We run the central workshop of an army ordnance disposal service, and build and repair our teams' equipment ourselves.
We need a remotely driven tracked robot with an arm, a claw and cameras, so that nobody has to walk up to a suspect object.

1. **Number and cost.** 30 a year, at a build cost of no more than 30,000 euros each without the operator's console. Regional workshops must be able to repair it with ordinary machine and hand tools.
2. **Size.** It passes a clear door opening of 760 mm. The vehicle without its arm is at most 1,350 mm long. Mass is at most 180 kg.
3. **Ground.** It covers 100 m on the level in 150 s, turns on the spot on dry asphalt (friction 0.8), climbs a 20 degree loading ramp and clears 80 mm debris between its tracks.
4. **Lifting.** It lifts 15 kg at full reach without tipping on level ground. Full reach is at least 1.0 m beyond the front of the tracks. It also picks objects off the floor ahead.
5. **Gripping.** It holds anything from a thin wire to a round object of 150 mm, turned to any angle.
6. **Seeing.** The operator sees the way ahead and the grip. One camera stands at least 1.2 m up and turns 150 degrees to either side.
7. **Tools.** It carries two of our tubular tools, 31.75 mm in diameter and 305 mm long, with no electrical connection to them.
8. **Power.** 24 V, from the 12 V BCI U1 batteries in our stores (195 x 130 x 165 mm, 35 Ah). One charge lasts a 90 minute task: 10 minutes of hard driving, 20 minutes of arm work, and lamps and video throughout. The batteries are changed in the field.
9. **Safety.** A stop button on the robot cuts every motor, the arm must not drop, and pictures stay live. A lost radio link stops all motion. A dead robot can be towed.
10. **Weather.** Rain and road dust, -10 to 45 °C.

## Design

## Loads behind the brief

My group budget is 140 kg, but a piece-by-piece estimate comes to 161 kg, so I size on 161 kg. The tracks stand 550 mm apart and rest on 800 mm of ground. A turn on the spot then needs 0.8 × 1,579 N × 800 / (4 × 550) = 459 N a side, or 78 N m at the belt's 170.5 mm radius, before losses. With all the weight shared equally by the six wheels it is at most 612 N, or 104 N m. The ramp with payload needs 1,727 N × sin 20° = 591 N in all.

The arm's worst case is 15 kg with boom and claw stretched out: about 590 N m at the shoulder.

## Choices that fix the layout

| Question | Taken | Rejected, and why |
|---|---|---|
| Track | Rubber belt round three stock pneumatic wheels a side | Moulded toothed track: a mould for only 60 tracks a year |
| Driven wheels | One motor a side, chained to all three axles | Middle wheel only: it carries a sixth of the weight and passes 0.8 × 263 = 210 N to the belt, not 459 N. Six hub motors: six gearboxes and brakes to buy |
| Aiming the arm | The tracks turn the robot | Turret: a large bearing and drive for a motion the tracks already give |
| Shoulder and elbow | Pairs of bought screw jacks | Gearmotor on the pivot: a self-locking 590 N m reducer strains the cost aim |
| Last part of the reach | 300 mm telescopic boom | Fixed longer boom: 300 mm more in front at every door and turn |

The shoulder stands 460 mm behind the middle axle and the batteries lie in the tail, both as counterweight. This costs reach, which the boom gives back.

## From motor to track

Each 500 W gearmotor turns at 2,520 rpm. A 30:1 gearbox and a 14 to 28 tooth chain bring that to 42 rpm, or 0.75 m/s.

Axles are 25 mm C45 in a 6205 and a double-row 4205 bearing, 55.5 mm apart. With the whole robot and its payload on one wheel, 1,727 N × 48.5 mm gives 55 MPa of bending. The chains bend the middle axles more, up to about 207 MPa at peak torque. Normalised C45 yields at about 305 MPa; fatigue is still to be worked out. Each housing bolts through the hull wall into a welded doubler. A folded beam ties the three doublers of a side into a closed box.

Acetal slippers take up the slack of the axle chains, and each motor slides on slots to tension its own. The belt's ends meet in a hinged lacing, so a track is laid round soft tyres, pinned, and tightened by inflating them.

## Axis by axis

| Axis | Needed | Available |
|---|---|---|
| Track, each side | 78 to 104 N m plus losses | 98 N m, 200 peak |
| Shoulder | 590 N m on 153 mm: 3.9 kN | Two jacks, 5.0 kN |
| Elbow | 313 N m on 81 mm: 3.9 kN | Two jacks, 5.0 kN |
| Extension | 21 kg, boom 70° up: about 200 N plus friction | 500 N, Tr16 x 4 screw |
| Wrist pitch | 147 N × 193 mm plus claw: 30 N m | 40 N m |
| Claw roll | 15 kg held 100 mm off axis: 14.7 N m | 15 N m, 25 peak |
| Camera pan | 2.9 kg, 69 mm off axis, leaning: 1.8 N m | 3 N m |
| Camera tilt | Camera balanced on its axis | 3 N m |

Every arm drive holds by a screw or worm, so nothing should drop without power. The boom's screw has little to spare, 5.2° of lead against about 6° of greased friction: test it loaded.

The 41.3 mm boom tube sees about 215 N m where its side plates end: 80 MPa in S355. The inner tube is 31.75 x 3.2 mm. If the claw jams against the ground, the elbow jacks' clutches slip at 6 kN together, which puts about 410 MPa into it at the nose bush. 6061 would yield at about 276 MPa, so it is 7075, which yields at about 455.

## Claw, tools and eyes

A 2,000 N screw pulls a crosshead whose pins run in slots of both jaws. At mid-swing each jaw gets 1,000 N × 17 mm = 17 N m, or 213 N at the middle of its finger pad, on a lever of 80 mm. Holding 147 N between two pads then needs a friction of 0.35. The jaws are hollow to cup a pipe, and their tip pads meet flat to pinch wire.

The tool clamp stands on the solid wrist root, beside the claw.

Fixed cameras look ahead from the base and the boom. A small one rolls with the claw and looks in between the jaws. The zoom camera rides on the boom. A double-row bearing carries its head, and an Oldham coupling keeps that weight off the pan motor's shaft.

## Power, stop and cables

Two batteries in series slide out through the tail hatch on one tray. A contactor feeds the track controller and all three motor boards. The stop button opens it through a safety relay, while radio and cameras stay on a separate 12 V supply. A lost link also opens the contactor.

The arm's supply and data cables rise through a sealed well in its base. Cables run outside the arm's tubes, with free loops at the joints, except the wrist's, which runs inside the boom. A spring reel follows the extension, and a slip ring the claw's roll.

## Materials and processes at 30 a year

No piece justifies a forming die or a mould.

| Pieces | Material | Process, and what it asks |
|---|---|---|
| Hull, arm base, lids, boxes | 5052-H32, 1.9 to 7.9 mm | Laser, folding, TIG; inside radii 2.5 to 6 mm |
| Axle and pan housings | 6061-T6 | Turned, bearing seats in one chucking |
| Doublers, pack runners, wrist root, claw bars, tool clamp | 6061-T6 | Sawn, turned or milled from stock |
| Axles | C45 | Turned, seats ground |
| Hubs, jaws, inner tube | 7075-T6 | Turned, milled, sawn from drawn tube |
| Lower link, boom, rails | Mostly S355 tube and plate | Sawn, bent, laser-cut, MIG-welded; pivot bores reamed after welding |
| Bushes; pins | Phosphor bronze; stainless 303 | Turned; pivot pins ground |
| Slippers, boom wear parts | Acetal | Turned |
| Track belt and cleats | Natural rubber | Belting cut to length; extruded profile |
| Track guides | Spring stainless 301 | Laser, folded at 6.5 mm radius |
| Gaskets; grip pads | Foam; NBR | Cut from sheet |
| Motor boards | FR4, four layers | Soldered, varnished |

Wheels, chains, gearmotors, jacks, cameras and lamps are bought.

## Assembly and service

Weldments are coated first. Axle cartridges are built on the bench and bolted in from outside, then come sprockets, motors and chains through the open deck and the tail hatch. Electronics, shoulder jacks, deck lid, arm base, wheels and tracks follow, then link, boom, wrist and head. The batteries go in near the end, before the nose lid closes. One dowel hole of the arm base is a slot, which absorbs weld shrinkage.

## Check against the brief

| Need | Verdict |
|---|---|
| 30,000 euros | Not costed; quotes are needed before release. Stock wheels and jacks, two track motors and die-free sheet work serve it |
| Workshop repair | Met: bolted units, and welding, turning and milling for the rest; laser blanks, ground axles and circuit boards come from stores |
| 760 mm door | Met: 684 mm over the axle ends |
| 1,350 mm length | Met: 1,190 mm from switch guard to front cleats, 1,245 mm with the whip antenna, which leans back |
| 180 kg | Met by estimate, 161 kg; weigh the first |
| 100 m in 150 s | Met: 133 s |
| Turn on the spot | Met on peak torque, 200 against 104 N m; losses and belt slip to be tested |
| 20° ramp | Drive gives 1,150 N for 591 N; balance and belt slip to be tested |
| 80 mm debris | Met: 98 mm under the motor bolts |
| 15 kg at full reach | Met: jacks as above. Tipping moment about the front axle is at most 25 kg m, against 48 from a 120 kg hull group centred on the middle axle |
| 1.0 m reach | Met: 1.13 m at the tips, 1.08 m at the load's centre |
| Floor pick-up | Met: link 20° up, boom 28° down and extended, claw vertical |
| Wire to 150 mm, any angle | Roll is endless; wide round objects to be tested |
| Views | Met: zoom camera at 1.33 m with the arm raised, pan 170° each way |
| Two tools | Met: two 31.75 mm bores in the clamp, 305 mm barrels, no wiring |
| 24 V, field battery change | Met: two BCI U1 in series; eight hatch screws and one plug free the tray |
| 90 minutes | Needs about 19 Ah. At 13 A the 35 Ah shrink to about 26, and at -10 °C to about 18: missed in the cold, unless the pack is kept warm or you allow a change in mid-task; to be tested cold |
| Stop, lost link, towing | Stop and lost link met in the circuit. Two tow lugs, but the brakes' hand releases lie under the nose lid's eight screws: they must be brought outside |
| Weather | To be tested; heat in the closed hull at 45 °C to be worked out |

Still open:
- The belt is driven by friction and may slip in mud. If you drive in it, the belt needs drive lugs.
- A stop also puts out the drive, head and wrist lamps; only the cameras' own ring lights stay on. For pictures in the dark, the drive lamp must be fed ahead of the contactor.
- From 40° up, the hood's roof covers the middle of the zoom camera's view. Do you need it? Then the roof must be shortened.
- The elbow must open before the shoulder goes right down, or the boom meets the nose. The boards must block this by the jacks' potentiometers; that isn't in the model yet.
- Claw roll has almost no continuous margin. If you often turn 15 kg held off its axis, it needs a stronger motor.

design.py (build123d, millimetres) builds the pieces and their assembly, and ends with product, the parts list, where each made piece names the folder of its shop programs. Its other words: bodies: what moves as one, the first standing still; joins: how the copies of a body hold; joints: a tree, each at 0 in the pose drawn; stops: copies that meet at the end of a range; loops: pins that close a linkage; couples: gears, screws, belts and cables; rolls: how it runs on the floor; cables: drawn only; order: each copy with the way it comes from, and how far; show: about six seconds of the product at work; along: threaded on before the wire is fixed; bends: pressed aside as the other moves; yearly: how many are made in a year; spec: the ratings, loads, sizes and flows of such a product; drives: what moves each axis; tools: tool points with their payload. Part 1 of 7:

FILE: design.py
"""Six-wheel tracked bomb disposal robot with a telescopic arm, a claw and a pan-tilt camera. x forward, y to the left, z up."""

from functools import cache
from math import acos, asin, atan2, cos, degrees, hypot, pi, radians, sin, tan

from build123d import *


# Sheet and plate as stocked, with the inside radius of their bends
T_GUIDE, T_LID, T_SHEET, T_PLATE, T_WEB, T_DECK = 1.52, 1.9, 3.04, 4.76, 6.35, 7.94
BEND_R = {T_GUIDE: 6.5, T_LID: 2.5, T_SHEET: 4, T_PLATE: 6}
T_GASKET, GASKET_SEAT, LIMITER_D, LIMITER_HOLE = 3, 2, 12, 11.5  # closed-cell foam, squeezed by a third down to solid spacers
T_SEAL = 1  # sealing washers and pads
PITCH = {3: 0.5, 4: 0.7, 5: 0.8, 6: 1, 8: 1.25, 10: 1.5, 16: 2}
CLEAR = {3: 3.4, 4: 4.5, 5: 5.5, 6: 6.6, 8: 9, 10: 11, 16: 16.5}
CLINCH_HOLE, STANDOFF_HOLE = {4: 5.4, 5: 6.4, 6: 8.7}, 4.2

# Tracks
AXLE_PITCH, AXLE_Z = 400, 190
TRACK_Y, TRACK_W, BELT_R, BELT_T = 275, 127, 168, 5
CLEATS, CLEAT_L, CLEAT_FOOT, CLEAT_TOP, CLEAT_H = 35, 120, 26, 18, 17
GUIDE_W, GUIDE_H, GUIDE_SPAN = 19, 68, 124
RIVET_D, RIVET_HEAD, RIVET_YS = 5, 13, (-42, -14, 14, 42)
SEAM_STEP, SEAM_GAP, LACING_T, LACING_L, LACING_RIVET_X, LACING_LOOPS, LACING_PIN_D = 6.5, 10, 0.76, 24, 17, 4, 4.8  # the hinged lacing takes the place of a cleat
BELT_LENGTH = 4 * AXLE_PITCH + 2 * pi * (BELT_R + BELT_T / 2)
TYRE_R, TYRE_W, TYRE_LUGS, RIM_R, BEAD_R = BELT_R, 118, 12, 93, 77

# Hull
TAIL_X, NOSE_X, CREASE_X, NOSE_ANGLE = -555, 485, 182, 17.5
HULL_Y, FLOOR_Z, DECK_Z = 185, 105, 373
INSIDE_Y, INSIDE_Z, WALL_TOP = HULL_Y - T_SHEET, FLOOR_Z + T_SHEET, DECK_Z - T_DECK
NOSE_L = (NOSE_X - CREASE_X - T_DECK * sin(radians(NOSE_ANGLE))) / cos(radians(NOSE_ANGLE))
LID_X, LIP_H, LIP_GAP, BORDER = -132, 16, 1, 25
DECK_SCREWS = [(x, y) for x in (-119, 25, 169) for y in (-171, 171)] + [(-119, 0), (169, 0)]
NOSE_SCREWS = [(x, y) for x in (12, 157, 302) for y in (-171, 171)] + [(12, 0), (302, 0)]
ADAPTER_SCREWS = [(y, z) for y in (-72, 72) for z in (168, 196)] + [(165, 188)]  # they take a push blade or a ramp
NOSE_EARTH = (80, 135)
HATCH_Y, HATCH_Z, HATCH_LAP, VENT_D, VENT_Z = 103, (130, 335), 20, 32, 215
HATCH_SCREWS = [(y, z) for y in (-114, 0, 114) for z in (120, 232, 345) if (y, z) != (0, 232)]
PANEL_Y, SWITCH_Z, SOCKET_Z, PANEL_PLAY = 154, 318, 250, 0.5
SWITCH_D, NOTCH_W, NOTCH_R = 22, 3.4, 13  # the keyed hole of IEC 60947-5-1, for panels of 1 to 6 mm
CHARGER_D, TETHER_D, SOCKET_FLAT = 28, 22, 1.2  # neither plug fits the other's socket
GUARD_W, GUARD_H, GUARD_DEPTH, GUARD_PORT_D = 50, 66, 45, 38
TOW_Z, TOW_REACH, TOW_EYE_D, TOW_FOOT = 150, 22, 16, 50
REAR_BULKHEAD_X, FRONT_BULKHEAD_X, NOTCH_Z = -240, 163, 288
WING_PORTS, MOTOR_PORTS, PORT_D = [(-110, 320), (110, 320)], [(-25, 290), (25, 290)], 32
DECK_WINDOW, DECK_WINDOW_Y, BASE_WINDOW, BASE_WINDOW_Y = (-525, -180), 118, (-412, -173), 108
BAR_W, BAR_H, BASE_BOLT_Y, BASE_BOLT_XS = 19.05, 15.875, 135, (-510, -450, -300, -190)
DOWEL_D, DOWEL_PLAY_D, DOWEL_SLOT_L, DOWEL_L, DOWELS = 8, 8.2, 12, 16, [(-375, -BASE_BOLT_Y), (-375, BASE_BOLT_Y)]
PEG_D, PEG_L = 6, 20  # the dowels of the slippers and of the barrels' clamp
DECK_GLANDS = [(-40, 0), (25, -112), (-46, 120)]

# Stub axles, as distances from the middle of the hull
AXLE_XS = (AXLE_PITCH, 0, -AXLE_PITCH)
DOUBLER_D, DOUBLER_T, BEAM_L, BEAM_TOP, BEAM_HOLE = 101.6, 15.875, 920, 276, 92
BEAM_Y = INSIDE_Y - DOUBLER_T - T_LID
AXLE_D, COLLAR_D, KEY_W, KEY_H, KEY_DEPTH, SHORT_KEY, HUB_KEY, LONG_KEY = 25, 32, 8, 7, 4, 25, 40, 45  # DIN 6885 keys
BEARING_D, BEARING_W, TWIN_BEARING_W, SEAL_D, SEAL_W = 52, 15, 18, 42, 7  # a 6205 outside, and a double-row 4205 next to the chains
SPACER_L, SPROCKET_SPACER_L = 39, 8
SHAFT_SEAT_D, HOUSING_SEAT_D = 25.01, 51.98  # k6 and N7
HOUSING_D, HOUSING_FLANGE, HOUSING_FLANGE_T, HOUSING_L, HOUSING_PCD = 60, 96, 10, 62, 78
INNER_BEARING_Y = 162
OUTER_BEARING_Y = INNER_BEARING_Y + TWIN_BEARING_W + SPACER_L
COLLAR_Y, HUB_Y, DISC_Y, HUB_END_Y, AXLE_END_Y = OUTER_BEARING_Y + BEARING_W, 250, 292, 316, 342
HUB_KEY_Y, HUB_KEYWAY, HUB_WASHER_T, AXLE_TAP = HUB_Y + 30, 3.3, 6, 19
HUB_D, HUB_FLANGE, HUB_FLANGE_T, WHEEL_PCD, DISC_T, HUB_HOLE_D, HUB_HOLE_PCD = 44, 122, 12, 100, 4, 25, 84
VALVE_AT, VALVE_HOLE = (-33.5, -58), 8.5

# Chain drive, ISO 606 08B-1
CHAIN_PITCH, ROLLER_D, CHAIN_INSIDE, CHAIN_W, CHAIN_H, TOOTH_W = 12.7, 8.5, 7.8, 17, 11.8, 7.2
AXLE_TEETH, WHEEL_TEETH, MOTOR_TEETH, SPROCKET_L, ROW_PITCH = 21, 28, 14, 28, 20.8
SPROCKET_Y, SPROCKET_HUB_D = INNER_BEARING_Y - SPROCKET_SPACER_L - SPROCKET_L, 50
ROW_Y = [SPROCKET_Y + TOOTH_W / 2 + k * ROW_PITCH for k in (1, 0, -1)]
END_AXLE_Y, MIDDLE_AXLE_Y = SPROCKET_Y + 1, SPROCKET_Y - ROW_PITCH + 1
MOTOR_X, MOTOR_Y, MOTOR_SHAFT_D, SET_SCREW_Z = 233.3, 48, 20, 20
MOTOR_FEET = [(x, y) for x in (-28, 28) for y in (-28, 28)]
MOTOR_BOLTS = [(MOTOR_X + x, side * MOTOR_Y + y) for side in (-1, 1) for x, y in MOTOR_FEET]
MOTOR_SLOT_L, MOTOR_SLOTS = 19, [(x + 2, y) for x, y in MOTOR_BOLTS]
MOTOR_CASE_X, TENSION_BOLT_L, TENSION_BOLTS = 42, 35, [(-80, 200), (80, 200)]  # each bolt's head pushes a motor away from the bulkhead
SLIPPER_XS, SLIPPER_D, SLIPPER_L, POST_D, CAP_T, SLIPPER_TAP = (-240, 160), 42, 41.5, 32, 14, 22
SLIPPER_Z = AXLE_Z + AXLE_TEETH * CHAIN_PITCH / (2 * pi) + CHAIN_H / 2 + SLIPPER_D / 2
SLIPPER_TRAVEL, SLIPPER_SLOT_Z = 56, 232  # pushed right down, a slipper takes up a whole pitch of its chain
SLIPPER_SLOT_L, SLIPPER_BLOCK_L, SLIPPER_BLOCK_W, SLIPPER_COVER_L, SLIPPER_COVER_W = SLIPPER_TRAVEL + CLEAR[10], 87, 25.4, 132, 22
POST_HEAD_D, POST_PEG_R, POST_PEG_OUT, PEG_RUN = 38, 11, 6, 9  # a dowel under the bolt runs in the slot, and keeps the post from turning
BEAM_SLOT_L, BEAM_SLOT_Z = SLIPPER_SLOT_L + PEG_RUN, SLIPPER_SLOT_Z - PEG_RUN / 2

# Batteries (BCI U1) and the tray of the electronics
BATTERY_L, BATTERY_W, BATTERY_H, BATTERY_GAP, PACK_LIP, PACK_BACK = 195, 130, 165, 16, 24, 160
PACK_RIM = 2 * (BEND_R[T_LID] + T_LID)
PACK_L, PACK_W = 2 * BATTERY_W + BATTERY_GAP + PACK_RIM, BATTERY_L + PACK_RIM
PACK_X, PACK_TOP = REAR_BULKHEAD_X - T_WEB / 2 - PACK_L / 2, HATCH_Z[0] + T_LID + BATTERY_H + 1
PACK_RODS, PACK_ROD_L = [(0, -52), (0, 52)], 180
HANDLE_SCREWS, BUFFER_SCREWS, PACK_PLUG_SCREWS = [(-50, 40), (50, 40)], [(-80, 85), (80, 85)], [(14, 135), (40, 135)]
HANDLE_H, BUFFER_L, PACK_PLUG_L, PACK_PLUG_T, FUSE_H, BOOT_H = 25, 30, 54, 21, 26, 16
RUNNER_W, RUNNER_T, RUNNER_L = 15.875, 3.175, REAR_BULKHEAD_X - T_WEB / 2 - TAIL_X - T_WEB
RUNNER_Y = HATCH_Y + RUNNER_T - RUNNER_W
TRAY_X, TRAY_Y, TRAY_L, TRAY_TOP, EAR_T = REAR_BULKHEAD_X + T_WEB / 2, 90, 168, 338, 3.5
TRAY_SCREWS = [(y, z) for y in (-78, 78) for z in (245, 322)]
CONTROLLER_X, CONTROLLER_SCREWS = -150, [(x, y) for x in (-55, 55) for y in (-74, 74)]
MODULE_YS, MODULE_Z, MODULE_SCREWS = (-60, 0, 60), 186, [(0, -32), (0, 32)]
FUSES_Z, FUSES_SCREWS, STUD_XS, STUD_FOOT, STUD_TOP, DIODE_T = 335, [(-48, 0), (48, 0)], (-12, 12), 52, 64, 3
BOARD_L, BOARD_W, BOARD_T, BOARD_Z, STANDOFF_L = 110, 100, 1.6, 282, 12
BOARD_SCREWS = [(x, y) for x in (-50, 50) for y in (-45, 45)]
BOARD_PLUGS = {**{f"motor {k + 1}": (x, 42) for k, x in enumerate((-36, -12, 12, 36))}, "supply": (-46, -10), "12 V": (48, -22), "output 1": (-39, -41), "output 2": (-27, -41),
               **{name: (-6 + 11 * k, -38) for k, name in enumerate(("bus in", "bus out", "branch 1", "branch 2", "branch 3"))}}
PLUG_H, SOCKET_L, PANEL_DEPTH, PANEL_THREAD, BATTERY_POST_Y = 13, 6, 44, 16, 72

# Arm base
SHOULDER_X, SHOULDER_Z = -460, 535
BASE_X, BASE_TOP, CHEEK_Y = (-545, -140), 425, 167.3
CHEEK_OUT, FRONT_WEB_X, REAR_WEB_X, COVER_X = CHEEK_Y + T_DECK, -165, -535, -420
COVER_SCREWS, COVER_Y, WEEP = [(-380, 405), (-205, 405)], CHEEK_Y - 0.5, 7
REAR_WEB_TOP, WEB_HOLE_D, WEB_HOLES = 480, 60, [(y, 431) for y in (-120, -40, 40, 120)]
WELL_Y, WELL_TOP, WELL_LAP = 114, BASE_TOP - T_LID - GASKET_SEAT, 5  # the sealed well that the cables rise through
WELL_LEDGE, WELL_INSET, WELL_LUG_R = 9, 10, 9  # from the middle of its walls
WELL_SCREWS = [(x, side * y) for side in (-1, 1) for x, y in ((FRONT_WEB_X - WELL_INSET, 35), (COVER_X + WELL_INSET, 54), *[(x, WELL_Y - WELL_INSET) for x in (FRONT_WEB_X - WELL_INSET, -253, -332, COVER_X + WELL_INSET)])]
COVER_GLANDS, COVER_VENT = [(-290, 60), (-290, 92)], (-385, 80)
PIN_D, PIN_PLAY, BUSH_D, BUSH_FLANGE, BOSS_D, BOSS_L = 20, 0.04, 24, 1.5, 31.75, 36  # pivots 20 H8/f7
BUSH_GRIP, END_PLAY = 0.06, 0.8
KEEPER_BITE, KEEPER_SCREWS = 4, [(-18, 18), (18, 18)]  # DIN 15058 keeper
FLAT_W, FLAT_DEPTH = 10, 1.5  # for the set screws of the elbow pin
SHELF_X, SHELF_Z, SHELF_Y = (-540, -440), 522, 264
SHELF_SCREWS = [(x, z) for x in (-522, -458) for z in (405, 480)]
STAND_X, STAND_W, STAND_Z, STAND_SCREWS = -368, 80, 530, [(-343, -25), (-343, 25)]
SPEAKER_X, SPEAKER_L, SPEAKER_W, SPEAKER_H, SPEAKER_SCREWS = -404, 82, 90, 85, [(-10, -25), (-10, 25)]
CAMERA_EARS = [(-20, -38), (-20, 38)]
LAMP_BOLT, WHIP_BOLT, WHIP_L, WHIP_LEAN = (-456, 212), (-486, 248), 1120, 8.5

# Rails
RAIL_D, RAIL_WALL, RAIL_Y, RAIL_FALL, RAIL_L, RAIL_TAIL = 19.05, 1.5, 301, 3, 830, 18
RAIL_REAR_X, RAIL_REAR_Z, POST_X, POST_W, POST_T, POST_FOOT_Z = -400, 478, 205, 25.4, 12.7, 316
POST_Z = RAIL_REAR_Z - (POST_X - RAIL_REAR_X) * tan(radians(RAIL_FALL))
FOOT_L, FOOT_H, FOOT_SCREWS = 66, 36, (-23, 23)

# Sheet boxes
LID_SPACER, GLAND_D, DRAIN_D = 65, 16, 3
BOX_DEPTH = T_LID + LID_SPACER - GASKET_SEAT
RADIO_L, RADIO_H, RADIO_X, RADIO_Y = 165, 214, -442, -185
RADIO_POSTS = [(x, y) for x in (-70, 0, 70) for y in (-94, 0, 94) if (x, y) != (0, 0)]
RADIO_BOLTS, RADIO_GLANDS, MODEM_SCREWS = [(-500, -220), (-456, -220)], [(-78, 34), (-42, 34)], [(-35, -50), (35, -50), (-35, 50), (35, 50)]
ROD_ANTENNA, SENDER_X, SENDER_SCREWS, RADIO_DRAIN = (-38, 50), 5, [(-5, 22), (35, 22)], (40, 35)
SENDER_L, SENDER_W, SENDER_H, SENDER_WAY_X = 104, 40, 27, 10
STOP_AT = (47, 47)  # the emergency stop stands free on the back of the radio box, 676 mm above the ground
ARM_BOX_L, ARM_BOX_W, ARM_BOX_U = 128, 274, 264
ARM_BOX_POSTS = [(x, y) for x in (-45, 45) for y in (-124, 124)]
ARM_BOARD_YS, ARM_GLAND_H, ARM_GLAND_YS, STUB_ANTENNA_Y = (-57, 57), 50, (-102, -68, -17, 17, 68), 104
ARM_INLET_YS, ARM_BOX_EARTH, ARM_BOX_DRAIN = (68, 102, -102), (-28, 50), (0, 12)

# Lower link: u along it from the shoulder, v toward its back
LINK_ANGLE, ELBOW_U, ELBOW_V = 58, 691, 36
FRAME_Y, MEMBER, MEMBER_WALL, MEMBER_U, TRUSS_V, TRUSS_BEND_R = 147, 25.4, 1.9, (18, 700), 50.8, 100
TRUSS = [(40, MEMBER + 0.3), (197, TRUSS_V), (339, TRUSS_V), (610, MEMBER + 0.3)]
GUSSET_Y = MEMBER / 2 + T_SHEET / 2
FRAME_INSIDE = FRAME_Y - MEMBER / 2 - T_SHEET
CROSS_W, CROSS_WALL, CROSS_U, CROSS_V, TOP_TUBE_U = 38.1, 2.4, 285, 32, 655
SHOULDER_EYE, ELBOW_EYE, STRAP_W = (225, 10), (335, 25), 25
CLIP_AT, PLUG_AT, PLUG_EARS, PLUG_EAR_T = (660, 32), (618, 8), (-17, 17), 3.5

# Screw jacks
JACK_Y, EYE_D, EYE_R, FORK_W, FORK_GAP, JACK_PIN_D = 68, 13, 14, 26, 6.8, 12.94
JACK_TUBE_D, JACK_ROD_D, JACK_CASE_W, JACK_MOTOR_OFFSET, PISTON_L, WIPER_L = 36, 22, 56, 55, 15, 12
WIPER_SEAT_D, WIPER_SEAT_L = 30, 8
JACK_SOCKET_X, JACK_SOCKET_Z = JACK_MOTOR_OFFSET + 25 + SOCKET_L, 92
ANCHOR_X, ANCHOR_Z, ANCHOR_RIB = 133, 181, (141, 212)
SHOULDER_JACK = dict(closed=508, stroke=305, collar=426)
ELBOW_JACK = dict(closed=358, stroke=220, collar=324)
BOOT_TOP, BOOT_CUFF, BOOT_SHEET, JACK_SLOT_X, JACK_SLOT_L, JACK_SLOT_W = 358, 14, 3, -53, 102, 46

# Boom: u along it from the elbow, v up from its axis
BOOM_ANGLE, BOOM_D, BOOM_WALL, BOOM_U, SCREW_TUBE_WALL, SCREW_TUBE_END = 4, 41.275, 2.4, (-152, 672), 1.6, 540
BOOM_BORE, SCREW_TUBE_BORE, BOOM_RISE = BOOM_D - 2 * BOOM_WALL, BOOM_D - 2 * SCREW_TUBE_WALL, (BOOM_D + BOSS_D) / 2
PIVOT_TUBE_L = 2 * (FRAME_Y - BOSS_L / 2 - BUSH_FLANGE - END_PLAY)
BOOM_EYE, SIDE_DEPTH, SIDE_END, RIB_US = (232, -79), 19, 330, (60, 312)
SPARE_D, SPARE_WALL, SPARE_U, SPARE_V, STAY_US, TIE_US, HOOK_U = 34.925, 1.5, (243, 632), 28, (300, 590), (205, 505), 615
INNER_D, INNER_WALL, EXTENSION, SLOT_W, SLOT_R = 31.75, 3.2, 300, 14, 4.5
CARRIAGE_L, SPIGOT_L, TONGUE_T, CARRIAGE_PLAY, CARRIAGE_PIN_US, WAY_D, WAY_Y = 44, 27, 12, 0.8, (7, 20), 7, 7.5
SPIGOT_D, STRIP_V, STRIP_T, LEAD_IN = INNER_D - 2 * INNER_WALL - 0.3, 7.5, 3, 1
LOBE_D, FORK_H, RELIEF_R, NECK_D, NECK_L, RING_PLAY = 33, 31, 8.5, 28, 16, 0.2
WEAR_PAD_D, WEAR_PAD_STEM, WEAR_PAD_US = 9, 5, (5, CARRIAGE_L - 5)
CARRIAGE_U = BOOM_U[0] - T_WEB
SLOT_END = CARRIAGE_U + CARRIAGE_L + EXTENSION + 1.7
LEAD_D, LEAD, NUT_W, NUT_PLAY, JOURNAL_D, CAP_D, CAP_H, CAP_SPIGOT = 16, 4, 24, 0.1, 12, 52, 9, 24  # Tr16 x 4 screw and 6001 bearing
GEARBOX_L, GEARBOX_W, GEARBOX_SCREWS, GEARBOX_SIDE_SCREWS = 72, 56, [(y, v) for y in (-21, 21) for v in (-29, 29)], [(-54, 15), (-16, 15)]
REEL_U, REEL_D, REEL_W, REEL_BRACKET_SCREWS, REEL_SCREWS = -226, 116, 36, [(0, -29), (0, 29)], [(0, -18), (0, 18)]
NOSE_BUSH_L, NOSE_FLANGE_T = 40, 6
ARM_CAMERA_SCREWS, ARM_CAMERA_SOCKET = [(-18, -42), (18, -42)], 350

# Wrist and claw
WRIST_U, WRIST_Y, ROOT_U, ROOT_L, ROOT_H, ROOT_BORE_L = 957, 25, -182, 52, 48, 28
ROOT_BORE_D, ROOT_WAY_D, COVER_TAP, CROSS_BOLT_HOLE = INNER_D + 0.15, 22, 8, 6.1
CROSS_BOLT_U, ROOT_BOLT_U, PITCH_SCREWS, PITCH_PILOT = -168, -143, [(-54, 12), (-54, -18)], 26
ROOT_BOLTS, ROOT_PEG_HOLE, ROOT_PEG_DEPTH = [(ROOT_BOLT_U, -16), (ROOT_BOLT_U, 16)], 6.1, 9
COVER_FIXINGS, FLOOD_AT, SPOT_AT, BULLET_SCREWS = [(-173, 20), (-156, 20)], (-105, 2), (-118, -21), (-6, 6)
BULLET_HOLES = [(u + step, y) for u, y in (FLOOD_AT, SPOT_AT) for step in BULLET_SCREWS]
WRIST_WAY, WRIST_BOX_U, WRIST_BOX_V, WRIST_BOX_T, WRIST_BOX_SCREWS, WRIST_SOCKET_US = (-92, 6), (-127, -61), (-12, 24), 22, [(-118, 14), (-72, 14)], (-116, -96, -76)
WRIST_LOOP_X, WRIST_LOOP_Y, WRIST_LOOP_Z = -85, 90, -98  # the cable's loop behind, beside and below the pitch axis
CLAW_ANGLE, DISC_R, DISC_Y_IN, HEX_AF = 84, 42, 31, 14
ROLL_Z, ROLL_SCREWS, FLANGE_Z, FLANGE_PCD, FLANGE_SPIGOT = (-62, -38), [(-12, -50), (12, -50)], -65, 34, 20
CLAW_Y, CLAW_WEB_X, CLAW_FOOT_Z, GRIP_Z, GRIP_SCREWS = 42.7, 25, -117, (-98, -75), [(-11, -88), (11, -88)]
CLAW_INSIDE, CLAW_WAY_X, CLAW_WAY_D = CLAW_Y - T_PLATE, 16.5, 6
CLAW_BAR_X, CLAW_BAR_T, CLAW_BAR_SCREW_ZS, CLAW_BAR_TAP = 27.5, 9, (-103, -111), 8.5
CLAW_CAMERA_D, CLAW_CAMERA_L, CLAW_CAMERA_TILT, CLAW_LENS, CLAW_CAMERA_SCREWS = 20, 26, 20, (-43, -131), [(-17, -110), (17, -110)]  # behind the claw
JAW_Y, JAW_Z, JAW_L, JAW_W, JAW_HUB_R, JAW_PIN_D, JAW_OPEN, JAW_SWING = 29, -123, 125, 45, 8, 6, 74, 85.6
JAW_PIN_HALF = CLAW_BAR_X + CLAW_BAR_T / 2 + 0.2
JAW_LEVER, JAW_TIP_T, JAW_TIP_W, JAW_FILLET, PAD_T = 26.5, 4, 12, 8.5, 3
JAW_BOW, JAW_KNEE, JAW_KNEE_T, JAW_TIP_L = 14, (72, 14.5), 11, 15
CROSSHEAD_Y, CROSSHEAD_T, CROSSHEAD_H, CROSSHEAD_PIN_D = 12, 12, 12, 5
JAW_LEVER_W, JAW_TAPER_Y, JAW_FORK, JAW_SLOT_END = 13, 45, CROSSHEAD_T + 1, JAW_Y - CROSSHEAD_Y - 0.5
GRIP_STROKE = 2 * (JAW_Y - CROSSHEAD_Y) * tan(radians(JAW_SWING / 2))
CROSSHEAD_Z = JAW_Z - GRIP_STROKE / 2
BARREL_D, BARREL_BORE, BARREL_L, BARREL_YS, BARREL_TAILS, BARREL_DIP = 31.75, 25.4, 305, (135, 170), (-77, -23), 10
CLAMP_U, CLAMP_V, CLAMP_L, CLAMP_CAP_L, CLAMP_H, CLAMP_GAP, CLAMP_END, CLAMP_SCREW_YS = -156, -10, 40, 30, 25, 0.5, 201, (111, 194)
CLAMP_FOOT_Y, CLAMP_FOOT_TOP, CLAMP_ARM_T, CLAMP_TAP, CLAMP_PEG_IN = 49, 36, 16, 13, 8

# Camera head: x forward from the pan axis
PAN_X, PAN_POSE, PEDESTAL_Z, PEDESTAL_X, PEDESTAL_Y, PEDESTAL_H = -118, -8, 1243, (-137, 80), 38, 39
BLOCK_US, BLOCK_T, BLOCK_V, BLOCK_SCREW_V, BLOCK_TAP = (75, 182), 19, (14, 44), 33, 16
PAN_POST_D, PAN_POST_H, PAN_GAP, HEAD_SHAFT_D = 34, 14, 1, 10
HEAD_SHAFT_L, HEAD_FLAT_R = T_LID + PAN_POST_H, 4
PAN_BEARING_BORE, PAN_BEARING_D, PAN_BEARING_W, PAN_SEAT_D, PAN_RACE_D = 17, 40, 17.5, 17.01, 39.98  # a double-row angular contact 3203-2RS, on k6 and in N7
POST_GROOVE_D, POST_CLIP_T, RACE_GROOVE_D, RACE_CLIP_T, CLIP_PLAY = 16.2, 1, 42.5, 1.75, 0.1  # rings of DIN 471 and DIN 472
PAN_HOUSING_D, PAN_HOUSING_H, PAN_SPIGOT_D, PAN_SPIGOT_PLAY, PAN_LIP_D, PAN_LIP_T, PAN_SHOULDER_D = 60, 25, 39, 0.5, 35, 2, 22
COUPLING_D, COUPLING_L, COUPLING_GRIP, PAN_SPACER_L, PAN_SPACER_STUD, PAN_SPACER_TAP = 25, 28, 12, 35, 6, 10
PAN_BEARING_Z, PAN_MOTOR_Z = T_LID + PAN_LIP_T, T_LID + PAN_HOUSING_H + PAN_SPACER_L
PAN_CLIP_Z, COUPLING_Z = PAN_BEARING_Z + PAN_BEARING_W + CLIP_PLAY, PAN_MOTOR_Z - HEAD_SHAFT_L + COUPLING_GRIP - COUPLING_L
COUPLING_SCREW_ZS = (COUPLING_GRIP / 2, COUPLING_L - COUPLING_GRIP / 2)
HOOD_X, HOOD_Y, HOOD_Z, HOOD_SCREWS = (-166, 203), 64.5, (20, 123), [(x, 37) for x in (-120, -25, 70)]
PAN_TRAY_X, PAN_TRAY_Y, PAN_TRAY_H = (-134, 148), HOOD_Y - T_LID - 0.1, 47
HEAD_BOX_X, HEAD_BOX_Y, HEAD_BOX_H, HEAD_BOX_SCREWS = (32, 86), (-48, 30), 30, [(59, -38), (59, 20)]
HEAD_SOCKETS, HEAD_CLIP, HEAD_CABLE_D = [(44, -34), (44, -9), (44, 16), (72, -22), (72, 3)], (-118, -47), 7
HEAD_MOTOR_H, HEAD_MOTOR_SCREWS = 28, [(x, y) for x in (-18, 18) for y in (-18, 18)]
TILT_X, TILT_Z, TILT_MOTOR_Y, TILT_FOOT_X, TILT_FOOT_SCREWS = 144, 74, 32.5, (92, 146), [(101, 12), (137, 12)]
TILT_HUB_D, TILT_HUB_L, TILT_HUB_SCREWS = 32, 14, [(-10, 0), (10, 0)]
CRADLE_Y = TILT_MOTOR_Y - T_LID - 1 - TILT_HUB_L
ZOOM_Y, ZOOM_W, ZOOM_X, ZOOM_SCREWS = -18, 50, (-32, 22), [(-16, -18), (8, -18)]
HEAD_LAMP_X, HEAD_LAMP_Y, HEAD_LAMP_D = 130, 36, 68
LAMP_WAY_X, LAMP_WAY_D = 64, 10

SIDE, FRONT = Plane.XZ, Plane.YZ
LOW = (Align.CENTER, Align.CENTER, Align.MIN)
HIGH = (Align.CENTER, Align.CENTER, Align.MAX)


# Sketches and features that many pieces share


def profile(corners, plane=Plane.XY):
    """A sketch of one closed outline. A corner (x, y, r) is rounded."""
    with BuildSketch(plane) as sketch:
        Polygon(*[corner[:2] for corner in corners], align=None)
        for x, y, radius in (corner for corner in corners if len(corner) > 2):
            fillet(sketch.vertices().sort_by_distance((x, y))[0], radius)
    return sketch.sketch


def oblong(x0, x1, y0, y1, radius=0):
    """The corners of a rectangle."""
    return [(x, y, radius) if radius else (x, y) for x, y in ((x0, y0), (x1, y0), (x1, y1), (x0, y1))]


def mirrored(corners):
    """An outline from its right half."""
    return corners + [(-x, *rest) for x, *rest in reversed(corners) if x]


def channel(half, height, t, plane):
    """The section of a bent U, with the outside of its web at 0. It opens downward if height is negative."""
    inside = t if height > 0 else -t
    return profile([(-half, height), (-half, 0, BEND_R[t] + t), (half, 0, BEND_R[t] + t), (half, height), (half - t, height), (half - t, inside, BEND_R[t]), (t - half, inside, BEND_R[t]), (t - half, height)], plane)


def angle_section(a, b, t, plane):
    """The section of a bent L, with its heel at 0 and legs a and b long."""
    ta, tb = t * a / abs(a), t * b / abs(b)
    return profile([(0, 0, BEND_R[t] + t), (a, 0), (a, tb), (ta, tb, BEND_R[t]), (ta, b), (0, b)], plane)


def lug_outline(eye, radius, first, last, between=()):
    """A sketch of a lug: from first on a tangent to the round end, clockwise round it, and on a tangent to last."""
    def touch(point, way):
        heading = atan2(point[1] - eye[1], point[0] - eye[0]) + way * acos(radius / hypot(point[0] - eye[0], point[1] - eye[1]))
        return eye[0] + radius * cos(heading), eye[1] + radius * sin(heading)

    start, end = touch(first, -1), touch(last, 1)
    with BuildSketch(SIDE) as sketch:
        with BuildLine():
            Polyline(end, last, *between, first, start)
            TangentArc(start, end, tangent=Vector(start) - Vector(first))
        make_face()
    return sketch.sketch


def drill(d, places, plane=Plane.XY, depth=None):
    """Holes square to a plane: through all, or from the plane down to a depth."""
    with Locations(*[plane.location * Pos(*place) for place in places]):
        if depth:
            Cylinder(d / 2, depth, align=HIGH, mode=Mode.SUBTRACT)
        else:
            Hole(d / 2, 1000)


def tap(d, places, plane, depth):
    """Blind tapped holes, drilled three pitches deeper than their thread."""
    drill(d, places, plane, depth)
    drill(round(d - PITCH[d] + 0.001, 1), places, plane, depth + 3 * PITCH[d])


def slots(length, width, places, plane=Plane.XY, turn=0):
    """Round-ended slots through all."""
    with BuildSketch(plane) as sketch:
        with Locations(*places):
            SlotOverall(length, width, rotation=turn)
    extrude(sketch.sketch, 1000, both=True, mode=Mode.SUBTRACT)


def window(corners, plane=Plane.XY, mode=Mode.SUBTRACT):
    """An outline cut through all; with Mode.INTERSECT, what lies outside it is cut away."""
    extrude(profile(corners, plane), 1000, both=True, mode=mode)


def switch_hole(plane, depth):
    """The hole of a 22 mm switch, with the notch that keeps it from turning."""
    with BuildSketch(plane) as sketch:
        Circle((SWITCH_D + PANEL_PLAY) / 2)
        Rectangle(NOTCH_R, NOTCH_W, align=(Align.MIN, Align.CENTER))
    extrude(sketch.sketch, -depth, mode=Mode.SUBTRACT)


def socket_hole(d, plane, depth):
    """The hole of a bulkhead socket, with its flat."""
    radius = (d + PANEL_PLAY) / 2
    with BuildSketch(plane) as sketch:
        Circle(radius)
        with Locations((radius, 0)):
            Rectangle(2 * SOCKET_FLAT, d, mode=Mode.SUBTRACT)
    extrude(sketch.sketch, -depth, mode=Mode.SUBTRACT)


def spin(corners, mode=Mode.ADD):
    """An outline of (radius, z) revolved about Z."""
    revolve(profile(corners, SIDE), Axis.Z, mode=mode)


def spin_ahead(corners, y, z, mode=Mode.ADD):
    """An outline of (x, radius) revolved about a line along x."""
    revolve(profile([(x, y + r, *rest) for x, r, *rest in corners], Plane.XY.offset(z)), Axis((0, y, z), AHEAD), mode=mode)


def block(x0, x1, y0, y1, z0, z1, radius=0, mode=Mode.ADD):
    extrude(profile(oblong(x0, x1, y0, y1, radius), Plane.XY.offset(z0)), z1 - z0, mode=mode)


def rod(d, start, end, mode=Mode.ADD):
    way = Vector(end) - Vector(start)
    with Locations(Plane(start, z_dir=way)):
        Cylinder(d / 2, way.length, align=LOW, mode=mode)


def hexagon(across, z0, z1, mode=Mode.ADD):
    with BuildSketch(Plane.XY.offset(z0)) as sketch:
        RegularPolygon(across / 2, 6, major_radius=False)
    extrude(sketch.sketch, z1 - z0, mode=mode)


def ring(outside, inside, z0, z1, edge):
    """The outline of a turned ring with its four edges broken."""
    a, b = inside / 2, outside / 2
    return [(a + edge, z0), (b - edge, z0), (b, z0 + edge), (b, z1 - edge), (b - edge, z1), (a + edge, z1), (a, z1 - edge), (a, z0 + edge)]


def circle_of(pcd, count=4, start=45):
    return [(pcd / 2 * cos(radians(start + 360 * k / count)), pcd / 2 * sin(radians(start + 360 * k / count))) for k in range(count)]


def face(origin, way, x_dir=None):
    """The plane of a face that looks along way."""
    return Plane(origin, x_dir=x_dir or ((0, 1, 0) if abs(Vector(way).normalized().X) > 0.9 else (1, 0, 0)), z_dir=way)


def aim(origin, way, x_dir=None):
    """The place of a piece whose own z points along way."""
    return face(origin, way, x_dir).location


# The frames of the links, as the robot stands

UP, DOWN, AHEAD, BACK, LEFT, RIGHT = (0, 0, 1), (0, 0, -1), (1, 0, 0), (-1, 0, 0), (0, 1, 0), (0, -1, 0)
HULL = Location()
NOSE = Pos(CREASE_X, 0, WALL_TOP) * Rot(0, NOSE_ANGLE, 0)
PACK = Pos(PACK_X, 0, HATCH_Z[0])
KEY_SEAT, CHARGER_SEAT, TETHER_SEAT = (aim((TAIL_X, y, z), BACK) for y, z in ((PANEL_Y, SWITCH_Z), (-PANEL_Y, SOCKET_Z), (PANEL_Y, SOCKET_Z)))
UPRIGHT = aim((TRAY_X + T_PLATE, 0, 0), AHEAD)
RADIO = Pos(RADIO_X, RADIO_Y, SHELF_Z + RADIO_H / 2) * Rot(90, 0, 0)
STOP_SEAT = aim((-RADIO_L / 2, *STOP_AT), BACK)
LINK = Pos(SHOULDER_X, 0, SHOULDER_Z) * Rot(0, -LINK_ANGLE, 0)
ARM_BOX = LINK * Pos(ARM_BOX_U, 0, TRUSS_V + MEMBER / 2 + T_SHEET)
ELBOW = LINK * Pos(ELBOW_U, 0, ELBOW_V) * Rot(0, LINK_ANGLE - BOOM_ANGLE, 0)
BOOM = ELBOW * Pos(0, 0, BOOM_RISE)
WRIST = BOOM * Pos(WRIST_U, 0, 0)
CLAW = WRIST * Rot(0, BOOM_ANGLE + CLAW_ANGLE - 90, 0)
CLAMP_SEAT = Pos(CLAMP_U, 0, CLAMP_V) * Rot(0, BARREL_DIP, 0)
PEDESTAL = Pos(PAN_X, 0, PEDESTAL_Z)
PAN_AXIS = PEDESTAL * Pos(0, 0, PAN_POST_H + PAN_GAP)
PAN = PAN_AXIS * Rot(0, 0, PAN_POSE)
TILT = PAN * Pos(TILT_X, 0, TILT_Z)
SIDES = (-1, 1)
AXLES = [Pos(x, 0, AXLE_Z) * Rot(-90 * side, 0, 0) for side in SIDES for x in AXLE_XS]
MIDDLE_AXLES = AXLES[1::3]
JAWS = [CLAW * Rot(0, 0, turn) * Pos(0, JAW_Y, JAW_Z) * Rot(JAW_OPEN - 90, 0, 0) for turn in (180, 0)]


def spot(frame, x, y, z):
    """A point of a frame, in the frame of the hull."""
    return (frame * Pos(x, y, z)).position


def heading(frame, way):
    return spot(frame, *way) - frame.position


def jack_frame(tail, head, motor_side):
    """z runs from the tail eye to the rod eye, and x toward the motor."""
    way = (head - tail).normalized()
    return aim(tail, way, Vector(-way.Z, 0, way.X) * motor_side)


SHOULDER_EYES = Vector(ANCHOR_X, 0, ANCHOR_Z), spot(LINK, SHOULDER_EYE[0], 0, SHOULDER_EYE[1])
ELBOW_EYES = spot(LINK, ELBOW_EYE[0], 0, ELBOW_EYE[1]), spot(ELBOW, BOOM_EYE[0], 0, BOOM_EYE[1])
SHOULDER_JACKS, ELBOW_JACKS = ([Pos(0, side * JACK_Y, 0) * jack_frame(*eyes, 1) for side in SIDES] for eyes in (SHOULDER_EYES, ELBOW_EYES))
SHOULDER_SPAN, ELBOW_SPAN = ((head - tail).length for tail, head in (SHOULDER_EYES, ELBOW_EYES))


def on_belt(steps):
    """The place on the inside of a track so many pitches from its front, over the top; z points out of the belt."""
    run, bend = 2 * AXLE_PITCH, pi * (BELT_R + BELT_T / 2)
    s = (steps * BELT_LENGTH / CLEATS + bend / 2) % BELT_LENGTH
    half, s = divmod(s, run + bend)
    turn = 180 - 180 * min(s, bend) / bend
    return Rot(0, -180 * half, 0) * Pos(AXLE_PITCH - max(s - bend, 0), 0, 0) * Rot(0, turn, 0) * Pos(0, 0, BELT_R)


SEAM = on_belt(SEAM_STEP) * Pos(0, 0, BELT_T / 2)


# Tracks


@cache
def make_track_belt():
    """Two-ply conveyor belting, whose ends are riveted into a hinged lacing; its fabric plies are left out"""
    with BuildPart() as belt:
        with BuildSketch(SIDE):
            SlotCenterToCenter(2 * AXLE_PITCH, 2 * (BELT_R + BELT_T))
            SlotCenterToCenter(2 * AXLE_PITCH, 2 * BELT_R, mode=Mode.SUBTRACT)
        extrude(amount=TRACK_W / 2, both=True)
        with Locations(SEAM):
            Box(SEAM_GAP, TRACK_W, 2 * BELT_T, mode=Mode.SUBTRACT)
        rows = [on_belt(k) * Pos(0, 0, BELT_T / 2) for k in range(CLEATS)] + [SEAM * Pos(side * LACING_RIVET_X, 0, 0) for side in SIDES]
        with Locations(*[row * Pos(0, y, 0) for row in rows for y in RIVET_YS]):
            Cylinder((RIVET_D + 0.2) / 2, 2 * BELT_T, mode=Mode.SUBTRACT)
    return belt.part


@cache
def make_cleat():
    with BuildPart() as cleat:
        extrude(profile(mirrored([(CLEAT_FOOT / 2, 0), (CLEAT_TOP / 2 + 1.5, CLEAT_H - 3), (CLEAT_TOP / 2 - 2, CLEAT_H)]), SIDE), CLEAT_L / 2, both=True)
    return cleat.part


@cache
def make_track_guide():
    with BuildPart() as guide:
        extrude(channel(GUIDE_SPAN / 2, -GUIDE_H, T_GUIDE, FRONT), GUIDE_W / 2, both=True)
        window(oblong(-GUIDE_W / 2, GUIDE_W / 2, -GUIDE_H, 10, 2), SIDE, Mode.INTERSECT)
        drill(RIVET_D + 0.2, [(0, y) for y in RIVET_YS])
    return guide.part


# Hull


@cache
def make_hull_tub():
    with BuildPart() as tub:
        extrude(channel(HULL_Y, WALL_TOP - FLOOR_Z, T_SHEET, face((TAIL_X, 0, FLOOR_Z), AHEAD)), NOSE_X - TAIL_X)
        window([(CREASE_X, WALL_TOP), (NOSE_X, WALL_TOP), (NOSE_X, WALL_TOP - (NOSE_X - CREASE_X) * tan(radians(NOSE_ANGLE)))], SIDE)
        drill(HOUSING_D + 0.4, [(x, AXLE_Z) for x in AXLE_XS], SIDE)
        drill(CLEAR[8], [(x + dx, AXLE_Z + dz) for x in AXLE_XS for dx, dz in circle_of(HOUSING_PCD)], SIDE)
        slots(SLIPPER_SLOT_L, CLEAR[10], [(x, SLIPPER_SLOT_Z) for x in SLIPPER_XS], SIDE, 90)
        drill(CLEAR[6], [(POST_X + x, POST_FOOT_Z) for x in FOOT_SCREWS], SIDE)
        slots(MOTOR_SLOT_L, CLEAR[8], MOTOR_SLOTS)
    return tub.part


@cache
def make_axle_doubler():
    """It is welded to the wall and to the beam, so that the two skins share the axle's moment."""
    with BuildPart() as doubler:
        spin(ring(DOUBLER_D, HOUSING_D + 0.4, 0, DOUBLER_T, 0.5))
        drill(8, circle_of(HOUSING_PCD))
    return doubler.part


@cache
def make_axle_beam():
    """With the wall and the floor it makes a closed box along the three axles. One piece serves both sides."""
    with BuildPart() as beam:
        extrude(angle_section(INSIDE_Y - BEAM_Y, INSIDE_Z - BEAM_TOP, T_LID, face((-BEAM_L / 2, BEAM_Y, BEAM_TOP), AHEAD)), BEAM_L)
        drill(BEAM_HOLE, [(x, AXLE_Z) for x in AXLE_XS], SIDE)
        slots(BEAM_SLOT_L, CLEAR[10], [(side * x, BEAM_SLOT_Z) for x in SLIPPER_XS for side in SIDES], SIDE, 90)
    return beam.part


@cache
def make_slipper_block():
    """It keeps wall and beam apart under the slipper's bolt."""
    with BuildPart() as spacer:
        block(-SLIPPER_BLOCK_W / 2, SLIPPER_BLOCK_W / 2, -SLIPPER_BLOCK_L / 2, SLIPPER_BLOCK_L / 2, 0, DOUBLER_T)
        slots(BEAM_SLOT_L, CLEAR[10], [(0, 0)], turn=90)
    return spacer.part


@cache
def make_nose_plate():
    top = WALL_TOP - NOSE_L * sin(radians(NOSE_ANGLE))
    with BuildPart() as plate:
        extrude(profile(mirrored([(INSIDE_Y, INSIDE_Z, BEND_R[T_SHEET]), (INSIDE_Y, top)]), FRONT), -T_SHEET)
        drill(CLEAR[6], ADAPTER_SCREWS, FRONT)
        drill(CLEAR[5], [NOSE_EARTH], FRONT)
    return plate.part

@cache
def make_tail_plate():
    with BuildPart() as plate:
        extrude(profile(mirrored([(INSIDE_Y, INSIDE_Z, BEND_R[T_SHEET]), (INSIDE_Y, WALL_TOP)]), FRONT), T_WEB)
        window(mirrored([(HATCH_Y, HATCH_Z[0]), (HATCH_Y, PACK_TOP), (RUNNER_Y, PACK_TOP), (RUNNER_Y, HATCH_Z[1], 5)]), FRONT)
        drill(5, HATCH_SCREWS, FRONT)
        drill(GUARD_PORT_D, [(PANEL_Y, SWITCH_Z)], FRONT)
        for d, seat in ((CHARGER_D, CHARGER_SEAT), (TETHER_D, TETHER_SEAT)):
            socket_hole(d, Plane(Pos(-TAIL_X, 0, 0) * seat), T_WEB)
    return plate.part


@cache
def make_tow_lug():
    with BuildPart() as lug:
        extrude(lug_outline((-TOW_REACH, 0), TOW_EYE_D + 1, (0, -TOW_FOOT / 2), (0, TOW_FOOT / 2)), T_WEB / 2, both=True)
        drill(TOW_EYE_D, [(-TOW_REACH, 0)], SIDE)
    return lug.part


def hatch_blank(t, holes):
    extrude(profile(oblong(-HATCH_Y - HATCH_LAP, HATCH_Y + HATCH_LAP, HATCH_Z[0] - HATCH_LAP, HATCH_Z[1] + HATCH_LAP, 8), FRONT), -t)
    drill(holes, HATCH_SCREWS, FRONT)


@cache
def make_tail_hatch():
    with BuildPart() as hatch:
        hatch_blank(T_LID, CLEAR[5])
        drill(VENT_D + 0.5, [(0, VENT_Z)], FRONT)  # for the lower vent of the battery bay
    return hatch.part


@cache
def make_hatch_gasket():
    with BuildPart() as gasket:
        hatch_blank(T_GASKET, LIMITER_HOLE)
        window(oblong(-HATCH_Y, HATCH_Y, *HATCH_Z, 5), FRONT)
    return gasket.part


@cache
def make_pack_runner():
    with BuildPart() as runner:
        extrude(profile([(0, 0), (RUNNER_W, 0), (RUNNER_W, RUNNER_T), (RUNNER_T, RUNNER_T), (RUNNER_T, RUNNER_W), (0, RUNNER_W)], FRONT), RUNNER_L / 2, both=True)
    return runner.part


@cache
def make_switch_guard():
    """It is welded over a port in the tail plate, so that the key switch clamps its web alone."""
    with BuildPart() as guard:
        extrude(channel(GUARD_H / 2, GUARD_DEPTH, T_SHEET, FRONT), GUARD_W / 2, both=True)
        window(oblong(-GUARD_W / 2, GUARD_W / 2, -10, GUARD_DEPTH, 8), SIDE, Mode.INTERSECT)
        switch_hole(Plane.XY.offset(T_SHEET), T_SHEET)
    return guard.part


def bulkhead_side(half):
    """From the floor up past the chains, and down again on the axle beam."""
    tab = BEAM_Y + 5
    return [(half, INSIDE_Z), (half, NOTCH_Z, 8), (tab, NOTCH_Z, 6), (tab, BEAM_TOP), (INSIDE_Y, BEAM_TOP), (INSIDE_Y, WALL_TOP)]


@cache
def make_rear_bulkhead():
    bar = (BASE_BOLT_Y + BAR_W / 2 + 1, BASE_BOLT_Y - BAR_W / 2 - 1)
    with BuildPart() as bulkhead:
        extrude(profile(mirrored(bulkhead_side(104) + [(bar[0], WALL_TOP), (bar[0], WALL_TOP - BAR_H - 1), (bar[1], WALL_TOP - BAR_H - 1), (bar[1], WALL_TOP)]), FRONT), T_WEB / 2, both=True)
        window(oblong(-64, 64, 130, 334, 20), FRONT)
        drill(PORT_D, WING_PORTS, FRONT)
        drill(5, TRAY_SCREWS, FRONT)
    return bulkhead.part


@cache
def make_front_bulkhead():
    with BuildPart() as bulkhead:
        extrude(profile(mirrored(bulkhead_side(94)), FRONT), T_WEB / 2, both=True)
        drill(PORT_D, WING_PORTS + MOTOR_PORTS, FRONT)
        window(oblong(-46, 46, 135, 255, 20), FRONT)
        drill(8, TENSION_BOLTS, FRONT)
        drill(4, [(y, FUSES_Z + z) for y, z in FUSES_SCREWS], FRONT)
    return bulkhead.part


@cache
def make_anchor_lug():
    """It runs up the bulkhead as a rib, which takes the jack's moment to the deck."""
    wall, top = FRONT_BULKHEAD_X - T_WEB / 2, WALL_TOP - 5
    with BuildPart() as lug:
        extrude(lug_outline((ANCHOR_X, ANCHOR_Z), EYE_R + 2, (96, 160), ANCHOR_RIB, [(ANCHOR_RIB[0], 250), (wall - 7, top), (wall, top), (wall, INSIDE_Z), (96, INSIDE_Z)]), T_WEB / 2, both=True)
        drill(EYE_D, [(ANCHOR_X, ANCHOR_Z)], SIDE)
    return lug.part


@cache
def make_motor_bed():
    with BuildPart() as bed:
        extrude(profile(oblong(MOTOR_X - 52, MOTOR_X + 52, -94, 94, 8)), T_PLATE)
        slots(MOTOR_SLOT_L, CLEAR[8], MOTOR_SLOTS)
    return bed.part


@cache
def make_deck_plate():
    with BuildPart() as deck:
        extrude(profile(oblong(TAIL_X, CREASE_X, -HULL_Y, HULL_Y)), -T_DECK)
        window(oblong(LID_X + BORDER, CREASE_X - BORDER, BORDER - HULL_Y, HULL_Y - BORDER, 10))
        window(oblong(*DECK_WINDOW, -DECK_WINDOW_Y, DECK_WINDOW_Y, 20))
        drill(CLEAR[10], [(x, side * BASE_BOLT_Y) for x in BASE_BOLT_XS for side in SIDES])
        drill(DOWEL_D, DOWELS)
        drill(6, DECK_SCREWS)
    return deck.part


@cache
def make_bolt_bar():
    with BuildPart() as bar:
        block(BASE_BOLT_XS[0] - 12, BASE_BOLT_XS[-1] + 12, -BAR_W / 2, BAR_W / 2, -BAR_H, 0)
        drill(10, [(x, 0) for x in BASE_BOLT_XS])
    return bar.part


@cache
def make_nose_frame():
    with BuildPart() as frame:
        extrude(profile(oblong(0, NOSE_L, -HULL_Y, HULL_Y)), T_DECK)
        window(oblong(BORDER - 3, NOSE_L - BORDER + 2, BORDER - HULL_Y, HULL_Y - BORDER, 8))
        drill(6, NOSE_SCREWS)
    return frame.part


@cache
def make_deck_lid():
    with BuildPart() as lid:
        extrude(channel(HULL_Y + LIP_GAP + T_LID, -LIP_H, T_LID, face((LID_X, 0, T_LID), AHEAD)), CREASE_X + 1 - LID_X)
        slots(JACK_SLOT_L, JACK_SLOT_W, [(JACK_SLOT_X, side * JACK_Y) for side in SIDES])
        drill(CLEAR[6], DECK_SCREWS)
        drill(CLEAR[GLAND_D], DECK_GLANDS)
    return lid.part


@cache
def make_deck_gasket():
    with BuildPart() as gasket:
        extrude(profile(oblong(LID_X, CREASE_X, 2 - HULL_Y, HULL_Y - 2, 4)), T_GASKET)
        window(oblong(LID_X + BORDER, CREASE_X - BORDER, BORDER - HULL_Y, HULL_Y - BORDER, 10))
        drill(LIMITER_HOLE, DECK_SCREWS)
    return gasket.part


@cache
def make_nose_lid():
    radius, turn = BEND_R[T_LID], radians(90 - NOSE_ANGLE)
    end = NOSE_L + 0.5
    corner = end + radius * tan(turn / 2), end + (radius + T_LID) * tan(turn / 2)
    tip = corner[1] + LIP_H * cos(turn), T_LID - LIP_H * sin(turn)
    with BuildPart() as lid:
        extrude(channel(HULL_Y + LIP_GAP + T_LID, -LIP_H, T_LID, face((-1, 0, T_LID), AHEAD)), end + 1)
        front_lip = [(end - 5, 0), (end - 5, T_LID), (corner[1], T_LID, radius + T_LID), tip, (tip[0] - T_LID * sin(turn), tip[1] - T_LID * cos(turn)), (corner[0], 0, radius)]
        extrude(profile(front_lip, SIDE), HULL_Y + LIP_GAP - radius, both=True)
        window([(-2, -radius - 0.5), (0, -radius - 0.5), (4, T_LID - LIP_H - 1), (-2, T_LID - LIP_H - 1)], SIDE)
        drill(CLEAR[6], NOSE_SCREWS)
    return lid.part


@cache
def make_nose_gasket():
    with BuildPart() as gasket:
        extrude(profile(oblong(0, NOSE_L - 1, 2 - HULL_Y, HULL_Y - 2, 4)), T_GASKET)
        window(oblong(BORDER - 3, NOSE_L - BORDER + 2, BORDER - HULL_Y, HULL_Y - BORDER, 8))
        drill(LIMITER_HOLE, NOSE_SCREWS)
    return gasket.part


def open_box(length, width, depth):
    """A floor with four walls folded up. A box with a lid has its corners welded shut; the beads are left out"""
    reach = BEND_R[T_LID] + T_LID
    extrude(channel(width / 2, depth, T_LID, FRONT), length / 2 - reach, both=True)
    extrude(channel(length / 2, depth, T_LID, SIDE), width / 2 - reach, both=True)
    for side in SIDES:
        block(-length / 2, length / 2, *sorted((side * width / 2, side * (width / 2 - T_LID))), reach + 1.5, depth)
        block(*sorted((side * length / 2, side * (length / 2 - T_LID))), T_LID + 0.6 - width / 2, width / 2 - T_LID - 0.6, reach + 1.5, depth)


@cache
def make_battery_tray():
    """Its tall rear wall carries the handle, the buffers and the plug."""
    rear, half = -PACK_L / 2, PACK_W / 2 - T_LID - 0.6
    with BuildPart() as tray:
        open_box(PACK_L, PACK_W, PACK_LIP)
        extrude(profile(mirrored([(half, PACK_LIP), (half, PACK_BACK, 10)]), FRONT.offset(rear)), T_LID, dir=AHEAD)
        drill(CLINCH_HOLE[6], PACK_RODS)
        drill(CLEAR[4], HANDLE_SCREWS + BUFFER_SCREWS + PACK_PLUG_SCREWS, FRONT)
    return tray.part


@cache
def make_battery_bar():
    with BuildPart() as bar:
        extrude(channel(26, 18, T_LID, SIDE), 60, both=True)
        drill(CLEAR[6], PACK_RODS)
    return bar.part


@cache
def make_electronics_tray():
    with BuildPart() as tray:
        extrude(angle_section(TRAY_L, TRAY_TOP - INSIDE_Z, T_PLATE, face((TRAY_X, 0, INSIDE_Z), RIGHT)), TRAY_Y, both=True)
        drill(CLEAR[5], TRAY_SCREWS, FRONT)
        drill(STANDOFF_HOLE, [(y, BOARD_Z + z) for y, z in BOARD_SCREWS], FRONT)
        drill(4, [(at + y, MODULE_Z + z) for at in MODULE_YS for y, z in MODULE_SCREWS], FRONT)
        window(oblong(-36, 36, BOARD_Z - 32, BOARD_Z + 32, 10), FRONT)
        drill(4, [(CONTROLLER_X + x, y) for x, y in CONTROLLER_SCREWS])
    return tray.part


# Axles


@cache
def make_axle_housing():
    seat, clip = COLLAR_Y - HULL_Y, INNER_BEARING_Y - HULL_Y
    bore, flange, body, seal, back = HOUSING_SEAT_D / 2, HOUSING_FLANGE / 2, HOUSING_D / 2, SEAL_D / 2, clip - 6
    with BuildPart() as housing:
        spin([(bore + 0.8, back), (body - 1, back), (body, back + 1), (body, 0), (flange - 1, 0), (flange, 1), (flange, HOUSING_FLANGE_T - 1), (flange - 1, HOUSING_FLANGE_T),
              (body + 2, HOUSING_FLANGE_T), (body, HOUSING_FLANGE_T + 2), (body, HOUSING_L - 1), (body - 1, HOUSING_L), (seal + 0.8, HOUSING_L), (seal, HOUSING_L - 0.8), (seal, seat), (bore, seat), (bore, back + 0.8)])
        spin(oblong(bore - 1, 27.5, clip - 2.15, clip), Mode.SUBTRACT)  # groove for a DIN 472 ring
        drill(CLEAR[8], circle_of(HOUSING_PCD))
    return housing.part


def keyway(z, length):
    """A keyway with round ends on the +y side of an axle."""
    with BuildSketch(face((0, AXLE_D / 2 - KEY_DEPTH, z), LEFT, UP)) as sketch:
        SlotOverall(length, KEY_W)
    extrude(sketch.sketch, KEY_H, mode=Mode.SUBTRACT)
